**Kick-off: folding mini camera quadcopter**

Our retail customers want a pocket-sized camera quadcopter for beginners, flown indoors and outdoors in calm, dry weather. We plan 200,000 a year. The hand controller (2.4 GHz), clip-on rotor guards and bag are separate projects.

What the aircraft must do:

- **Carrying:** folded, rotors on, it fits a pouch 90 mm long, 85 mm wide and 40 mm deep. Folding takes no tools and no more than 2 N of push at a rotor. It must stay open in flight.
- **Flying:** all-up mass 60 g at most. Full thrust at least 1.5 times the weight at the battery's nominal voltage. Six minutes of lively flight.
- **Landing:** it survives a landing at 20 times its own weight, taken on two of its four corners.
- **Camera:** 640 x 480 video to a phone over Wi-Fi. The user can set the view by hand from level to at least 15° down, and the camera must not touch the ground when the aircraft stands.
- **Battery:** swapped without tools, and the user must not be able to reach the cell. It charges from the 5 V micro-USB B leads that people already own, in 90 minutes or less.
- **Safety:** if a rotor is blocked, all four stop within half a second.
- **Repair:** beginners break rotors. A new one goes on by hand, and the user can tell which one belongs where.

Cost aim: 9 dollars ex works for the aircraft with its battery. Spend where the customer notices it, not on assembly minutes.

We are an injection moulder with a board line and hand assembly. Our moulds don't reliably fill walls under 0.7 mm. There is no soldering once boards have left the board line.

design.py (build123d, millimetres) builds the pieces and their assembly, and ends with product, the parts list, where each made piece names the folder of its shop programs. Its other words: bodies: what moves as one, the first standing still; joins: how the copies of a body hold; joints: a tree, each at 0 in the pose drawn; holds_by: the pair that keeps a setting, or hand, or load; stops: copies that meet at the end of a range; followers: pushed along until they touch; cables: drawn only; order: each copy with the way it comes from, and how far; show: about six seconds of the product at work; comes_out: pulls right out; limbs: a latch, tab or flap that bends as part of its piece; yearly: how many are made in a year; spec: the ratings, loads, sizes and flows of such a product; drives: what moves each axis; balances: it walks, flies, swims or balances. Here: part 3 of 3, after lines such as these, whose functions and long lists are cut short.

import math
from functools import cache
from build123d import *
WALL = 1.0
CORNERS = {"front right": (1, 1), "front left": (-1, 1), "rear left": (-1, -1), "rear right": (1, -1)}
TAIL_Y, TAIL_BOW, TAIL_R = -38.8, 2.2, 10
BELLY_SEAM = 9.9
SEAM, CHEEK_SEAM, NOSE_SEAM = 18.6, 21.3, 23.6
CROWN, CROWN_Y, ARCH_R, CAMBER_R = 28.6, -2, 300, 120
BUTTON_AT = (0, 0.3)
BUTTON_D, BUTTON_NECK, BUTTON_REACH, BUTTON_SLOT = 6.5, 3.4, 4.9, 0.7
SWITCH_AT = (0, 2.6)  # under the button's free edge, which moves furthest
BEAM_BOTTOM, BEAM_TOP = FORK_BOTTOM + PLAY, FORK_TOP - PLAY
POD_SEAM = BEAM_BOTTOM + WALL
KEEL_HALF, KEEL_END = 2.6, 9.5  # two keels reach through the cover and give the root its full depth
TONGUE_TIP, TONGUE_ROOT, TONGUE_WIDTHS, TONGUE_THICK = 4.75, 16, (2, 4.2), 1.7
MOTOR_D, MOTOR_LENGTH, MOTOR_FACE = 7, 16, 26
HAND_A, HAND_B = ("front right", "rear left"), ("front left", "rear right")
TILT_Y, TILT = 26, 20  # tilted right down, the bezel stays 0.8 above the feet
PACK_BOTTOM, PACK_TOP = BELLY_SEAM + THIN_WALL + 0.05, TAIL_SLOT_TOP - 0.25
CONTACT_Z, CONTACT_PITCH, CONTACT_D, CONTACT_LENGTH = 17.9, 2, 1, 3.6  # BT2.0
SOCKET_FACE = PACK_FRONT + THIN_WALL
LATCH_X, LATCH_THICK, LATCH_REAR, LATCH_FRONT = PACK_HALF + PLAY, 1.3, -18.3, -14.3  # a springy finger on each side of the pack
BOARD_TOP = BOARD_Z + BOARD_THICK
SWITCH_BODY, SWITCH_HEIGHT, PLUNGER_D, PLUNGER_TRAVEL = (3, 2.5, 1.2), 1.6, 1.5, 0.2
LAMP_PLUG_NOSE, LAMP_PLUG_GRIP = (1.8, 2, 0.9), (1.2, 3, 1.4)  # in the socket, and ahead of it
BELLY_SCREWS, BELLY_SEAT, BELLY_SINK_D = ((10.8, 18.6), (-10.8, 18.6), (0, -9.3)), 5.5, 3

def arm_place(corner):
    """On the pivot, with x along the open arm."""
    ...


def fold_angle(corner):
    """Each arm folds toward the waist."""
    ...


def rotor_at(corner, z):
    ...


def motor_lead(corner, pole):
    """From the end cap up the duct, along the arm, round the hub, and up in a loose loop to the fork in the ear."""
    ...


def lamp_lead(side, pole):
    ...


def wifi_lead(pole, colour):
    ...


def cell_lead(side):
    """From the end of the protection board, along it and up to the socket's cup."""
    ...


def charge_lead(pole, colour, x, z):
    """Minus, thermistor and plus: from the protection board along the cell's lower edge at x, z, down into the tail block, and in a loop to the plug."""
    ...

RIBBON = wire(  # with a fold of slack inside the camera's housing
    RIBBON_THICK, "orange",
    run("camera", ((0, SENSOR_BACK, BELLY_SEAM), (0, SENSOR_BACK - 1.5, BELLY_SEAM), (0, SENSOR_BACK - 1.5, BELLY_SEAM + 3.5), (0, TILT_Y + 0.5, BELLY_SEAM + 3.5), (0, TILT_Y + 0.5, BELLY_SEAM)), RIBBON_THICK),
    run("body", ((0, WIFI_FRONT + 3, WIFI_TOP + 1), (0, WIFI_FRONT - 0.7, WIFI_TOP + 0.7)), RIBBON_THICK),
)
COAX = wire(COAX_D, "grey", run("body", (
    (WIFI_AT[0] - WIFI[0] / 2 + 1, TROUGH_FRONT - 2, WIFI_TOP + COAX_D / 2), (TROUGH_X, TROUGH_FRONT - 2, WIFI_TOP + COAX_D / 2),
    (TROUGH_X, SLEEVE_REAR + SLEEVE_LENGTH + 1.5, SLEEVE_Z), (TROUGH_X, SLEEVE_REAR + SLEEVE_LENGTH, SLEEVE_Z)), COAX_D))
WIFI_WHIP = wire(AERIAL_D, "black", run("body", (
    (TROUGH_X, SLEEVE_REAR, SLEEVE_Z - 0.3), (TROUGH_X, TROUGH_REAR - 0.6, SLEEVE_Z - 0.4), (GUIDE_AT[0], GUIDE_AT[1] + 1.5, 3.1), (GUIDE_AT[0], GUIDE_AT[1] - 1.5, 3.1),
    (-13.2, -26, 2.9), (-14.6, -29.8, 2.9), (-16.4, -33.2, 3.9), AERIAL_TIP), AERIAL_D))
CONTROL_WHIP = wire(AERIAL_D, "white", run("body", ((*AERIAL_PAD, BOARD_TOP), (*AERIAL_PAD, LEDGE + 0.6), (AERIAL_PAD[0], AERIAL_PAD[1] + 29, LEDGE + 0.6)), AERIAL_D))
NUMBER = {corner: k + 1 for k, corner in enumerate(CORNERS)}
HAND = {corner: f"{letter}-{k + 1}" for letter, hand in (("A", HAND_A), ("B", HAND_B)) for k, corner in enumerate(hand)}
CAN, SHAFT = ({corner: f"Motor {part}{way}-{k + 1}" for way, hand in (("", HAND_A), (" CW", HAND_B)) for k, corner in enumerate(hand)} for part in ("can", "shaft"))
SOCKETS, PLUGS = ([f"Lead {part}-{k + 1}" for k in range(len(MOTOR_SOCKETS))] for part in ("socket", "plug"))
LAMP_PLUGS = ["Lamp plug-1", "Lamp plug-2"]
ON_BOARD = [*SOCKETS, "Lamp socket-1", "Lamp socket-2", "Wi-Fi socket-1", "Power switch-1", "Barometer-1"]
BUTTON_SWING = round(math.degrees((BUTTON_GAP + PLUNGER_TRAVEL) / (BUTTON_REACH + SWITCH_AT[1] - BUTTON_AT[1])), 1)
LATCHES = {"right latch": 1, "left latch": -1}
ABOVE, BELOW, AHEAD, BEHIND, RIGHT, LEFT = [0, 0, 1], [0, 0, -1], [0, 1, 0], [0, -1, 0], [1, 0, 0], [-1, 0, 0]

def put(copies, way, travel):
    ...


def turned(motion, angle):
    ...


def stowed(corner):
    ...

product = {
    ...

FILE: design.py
    "joins": [
        *[[CAN[corner], f"Arm {HAND[corner]}", "press"] for corner in CORNERS],
        *[[f"Arm cover-{k}", f"Arm {HAND[corner]}", "snap"] for corner, k in NUMBER.items()],
        *[[f"Propeller {HAND[corner]}", SHAFT[corner], "press"] for corner in CORNERS],
        ["Lamp-1", "Lower shell-1", "glue"], ["Lamp-2", "Lower shell-1", "glue"],  # a dab in the cradle; the top shell traps them
        ["Bezel-1", "Camera housing-1", "glue"], ["Camera head-1", "Camera housing-1", "glue"],
        ["Foam tape-1", "Belly cover-1", "glue"], ["Wi-Fi module-1", "Foam tape-1", "glue"], ["Wi-Fi aerial-1", "Belly cover-1", "glue"],
        *[[part, "Flight board-1", "solder"] for part in (*ON_BOARD, "Contact plug-1")],
        *[[plug, socket, "press"] for plug, socket in zip((*PLUGS, *LAMP_PLUGS, "Wi-Fi plug-1"), ON_BOARD)],  # they click in and are pulled out by hand
        ["Barometer foam-1", "Top shell-1", "glue"],
        ["USB socket-1", "Charger board-1", "solder"], ["Charge socket-1", "Charger board-1", "solder"], ["Charge plug-1", "Charge socket-1", "press"],
        ["Charger board-1", "Battery case-1", "glue"], ["Cell-1", "Battery case-1", "glue"],
        ["Contact socket-1", "Battery case-1", "glue"],  # a dab against rattling; wall, posts and lid shut its collar in
        ["Battery lid-1", "Battery case-1", "glue"],  # solvent cement
    ],

    "joints": [
        *[{"name": f"{corner} fold", "type": "hinge", "on": "body", "moves": f"{corner} arm", "at": list(arm_place(corner).position + Vector(0, 0, SEAM)), "axis": ABOVE,
           "range": sorted((0, fold_angle(corner))), "holds_by": [f"{corner} detent", "Lower shell-1"]} for corner in CORNERS],
        *[{"name": f"{corner} rotor", "type": "hinge", "on": f"{corner} arm", "moves": f"{corner} propeller", "at": list(rotor_at(corner, MOTOR_FACE)), "axis": ABOVE} for corner in CORNERS],
        {"name": "camera tilt", "type": "hinge", "on": "body", "moves": "camera", "at": [0, TILT_Y, BELLY_SEAM], "axis": [-1, 0, 0], "range": [0, TILT], "holds_by": ["Friction ring-1", "Belly cover-1"]},
        # Both latches hold the pack, and so does the connector's grip
        {"name": "battery slide", "type": "slide", "on": "body", "moves": "battery", "at": [0, 0, CONTACT_Z], "axis": BEHIND, "range": [0, SOCKET_FACE - TAIL_Y + 1], "comes_out": True, "holds_by": ["right latch", "Battery lid-1"]},
        {"name": "switch travel", "type": "slide", "on": "body", "moves": "plunger", "at": [*SWITCH_AT, BOARD_TOP], "axis": BELOW, "range": [0, PLUNGER_TRAVEL]},
    ],
    "stops": [
        *[{"joint": f"{corner} fold", "at": at, "between": [f"Arm {HAND[corner]}", shell]} for corner in CORNERS for at, shell in ((0, "Top shell-1"), (fold_angle(corner), "Lower shell-1"))],
        {"joint": "camera tilt", "at": 0, "between": ["Camera housing-1", "Lower shell-1"]},
        {"joint": "camera tilt", "at": TILT, "between": ["Camera housing-1", "Belly cover-1"]},
        {"joint": "battery slide", "at": 0, "between": ["Battery case-1", "Lower shell-1"]},
    ],
    "limbs": [
        *[{"name": f"{corner} detent", "of": f"Arm cover-{k}", "box": [[TONGUE_TIP - 0.1, -KEEL_HALF, BEAM_BOTTOM - 1], [TONGUE_ROOT, KEEL_HALF, BEAM_BOTTOM + TONGUE_THICK + 0.1]],
           "at": list((arm_place(corner) * Pos(TONGUE_ROOT, 0, BEAM_BOTTOM + TONGUE_THICK / 2)).position), "axis": list(arm_place(corner).y_axis.direction), "range": [0, 4.5]} for corner, k in NUMBER.items()],
        *[{"name": latch, "of": "Lower shell-1", "box": [[side * (LATCH_X + LATCH_THICK / 2) - 1, LATCH_REAR - 0.1, PACK_BOTTOM], [side * (LATCH_X + LATCH_THICK / 2) + 1, LATCH_FRONT + 0.1, PACK_TOP + 0.1]],
           "at": [side * (LATCH_X + LATCH_THICK / 2), (LATCH_REAR + LATCH_FRONT) / 2, PACK_BOTTOM], "axis": [0, side, 0], "range": [0, 4]} for latch, side in LATCHES.items()],
        # The roof behind the neck gives more than the neck itself, so that 4.5 N work the switch
        {"name": "power button", "of": "Top shell-1", "box": [[-BUTTON_D / 2 - 0.1, BUTTON_AT[1] - BUTTON_REACH, BOARD_TOP], [BUTTON_D / 2 + 0.1, BUTTON_AT[1] + BUTTON_D / 2 + 0.1, CROWN + 1]],
         "at": [0, BUTTON_AT[1] - BUTTON_REACH, CROWN - WALL / 2], "axis": [-1, 0, 0], "range": [0, BUTTON_SWING]},
    ],
    "followers": [
        *[{"joint": f"{corner} detent", "between": [f"{corner} detent", "Lower shell-1"], "toward": -1} for corner in CORNERS],
        *[{"joint": latch, "between": [latch, "Battery lid-1"], "toward": -1} for latch in LATCHES],
        {"joint": "switch travel", "between": ["Switch plunger-1", "power button"], "toward": -1},
    ],
    # The motors give 0.63 mN m an ampere and have 0.72 ohm: 1.35 A for good, and 2 A at the controller's limit. A rotor gives 28 g for 1.33 mN m at 27,000 rpm.
    # Hover takes 1.1 A at 18,500 rpm. With 0.08 ohm in the pack and 0.09 in each branch, a cell at 3.7 V gives 24,400 rpm and 23 g a rotor: 1.7 times the weight.
    "drives": [{"joint": f"{corner} rotor", "by": [CAN[corner], SHAFT[corner]], "rated": 0.0008, "peak": 0.0012, "speed": 25000 * 6} for corner in CORNERS],
    # Rails: VBAT, 3.7 V and 8.3 A at most, from the cell (12 A) through its protection board, 22 AWG leads and the battery connector (J1, 9 A).
    #   +3V0, 60 mA, from regulator U5: controller U1, receiver U2, inertial sensor U3, barometer U4, and through Q8 the shunts' amplifier U6.
    #   VSW, 3.7 V and 0.25 A, from VBAT through Q5: Wi-Fi module and camera.
    #   VBUS, 5 V and 0.6 A, from the USB socket to the switching charger in the pack: charge lamp D1; socket J2 with three leads to the cell and its thermistor. It stops at a tenth of its current.
    # Motors: low-side switches Q1 to Q4 (5 A) with flyback diodes D1 to D4, sockets J2 to J5 (2 A), two 28 AWG leads each.
    #   Pole 1 of each socket is plus, so the motor's hand sets the way: anticlockwise ones on J2 and J4 (arms A), clockwise ones, with a red dot on the plug, on J3 and J5 (arms B).
    #   U1 reads shunts R16 to R19 through U6 (0.4 V an ampere), holds each motor to 2 A, and stops them all 0.3 s after a propeller is blocked.
    # Lamps: low-side switch Q7, sockets J6 and J7 (0.5 A, of another series than the motors'), two 32 AWG leads each.
    # Wi-Fi module: socket J8, supply and serial line; ribbon to the camera; coaxial lead to its aerial. Slots in the belly air it.
    # Power button SW1 is an input of U1, which turns Q1 to Q8 off and sleeps on 0.04 mA; the gates of Q1 to Q7 are pulled to off. Pulling the pack cuts everything.
    # The cell's own board cuts off on over-charge, deep discharge, short circuit and heat. The pack's case is closed all round.
    "cables": [
        *[motor_lead(corner, pole) for corner in CORNERS for pole in (1, -1)],
        *[lamp_lead(side, pole) for side in (1, -1) for pole in (1, -1)],
        *[wifi_lead(k - 1.5, colour) for k, colour in enumerate(("white", "yellow", "black", "red"))],
        *[cell_lead(side) for side in (1, -1)],
        charge_lead(-1, "black", -10.15, 12.75), charge_lead(0, "white", -10.15, 12.1), charge_lead(1, "red", -9.5, 12.15),
        RIBBON, COAX, WIFI_WHIP, CONTROL_WHIP,
    ],
    "order": [
        *[{"group": f"{corner} arm", "steps": [{"put": [f"Arm {HAND[corner]}"]}, put([CAN[corner], SHAFT[corner]], BELOW, 20), put(f"Arm cover-{k}", BELOW, 12)]} for corner, k in NUMBER.items()],
        {"group": "camera", "steps": [{"put": ["Camera housing-1"]}, put("Camera head-1", BEHIND, 16), put("Bezel-1", AHEAD, 6), put("Friction ring-1", RIGHT, 4), put("Friction ring-2", LEFT, 4)]},
        # The camera lies down in the belly's bearings, and its ribbon is plugged in while both are open.
        {"group": "belly", "steps": [{"put": ["Belly cover-1"]}, put("Wi-Fi aerial-1", ABOVE, 12), put("Foam tape-1", ABOVE, 12), put("Wi-Fi module-1", ABOVE, 12), put("@camera", ABOVE, 16)]},
        {"group": "flight board", "steps": [{"put": ["Flight board-1"]}, put([*ON_BOARD, "Switch plunger-1"], ABOVE, 6), put("Contact plug-1", BELOW, 6)]},
        {"group": "top", "steps": [{"put": ["Top shell-1"]}, put("Barometer foam-1", BELOW, 12)]},
        {"group": "charger", "steps": [{"put": ["Charger board-1"]}, put(["USB socket-1", "Charge socket-1"], ABOVE, 6)]},
        # The cell comes with its socket and plug on their leads, so nothing is soldered in the case.
        {"group": "battery", "steps": [{"put": ["Battery case-1"]}, put("@charger", ABOVE, 20), put("Charge plug-1", ABOVE, 16), put(["Cell-1", "Contact socket-1"], ABOVE, 14), put("Battery lid-1", ABOVE, 8)]},
        {"put": ["Lower shell-1"]},
        put("@belly", BELOW, 16),  # the Wi-Fi plug is then lifted out through the window in the floor
        put([f"Small screw-{k + 1}" for k in range(len(BELLY_SCREWS))], BELOW, 10),
        put("@flight board", ABOVE, 14),
        put([f"Small screw-{len(BELLY_SCREWS) + k}" for k in (1, 2)], ABOVE, 10),
        put(["Lamp-1", "Lamp-2"], ABOVE, 8),
        {"put": LAMP_PLUGS, "path": [[0, LAMP_PLUG_NOSE[0] + 0.5, 0], [0, 0, 6]]},
        *[put(f"@{corner} arm", ABOVE, 12) for corner in CORNERS],
        put([*PLUGS, "Wi-Fi plug-1"], ABOVE, 6),
        put("@top", ABOVE, 14),
        put([f"Pivot screw-{k}" for k in NUMBER.values()], ABOVE, 12),
        put("@battery", BEHIND, 66),
        put([f"Propeller {HAND[corner]}" for corner in CORNERS], ABOVE, 8),
    ],
    "show": [
        {"move": {"power button": BUTTON_SWING}, "seconds": 0.2},
        {"move": {"power button": 0, "camera tilt": TILT}, "seconds": 0.5},
        {"light": True, "seconds": 0.2},
        {"move": turned("rotor", stowed), "seconds": 2.4, "steady": True},
        {"move": {"camera tilt": 0}, "seconds": 0.4},
        {"move": {**turned("fold", fold_angle), **turned("rotor", lambda corner: stowed(corner) - fold_angle(corner))}, "seconds": 1.4},
        {"move": {**turned("fold", lambda corner: 0), **turned("rotor", stowed)}, "seconds": 1.2},
    ],
    "spec": {
        "grams": 53,
        "volts": 3.7,
        "watts": 17,  # in lively flight; hover takes 11
        "run_hours": 0.1,
        "loads": [
            *[{"on": f"Arm {HAND[corner]}", "newtons": 0.25, "way": ABOVE, "at": list(rotor_at(corner, MOTOR_FACE))} for corner in CORNERS],  # thrust
            *[{"on": f"Arm {HAND[corner]}", "newtons": 5, "way": ABOVE, "at": list(rotor_at(corner, POD_SEAM))} for corner in HAND_A],  # a landing at 20 times the weight, on two feet
        ],
    },
}
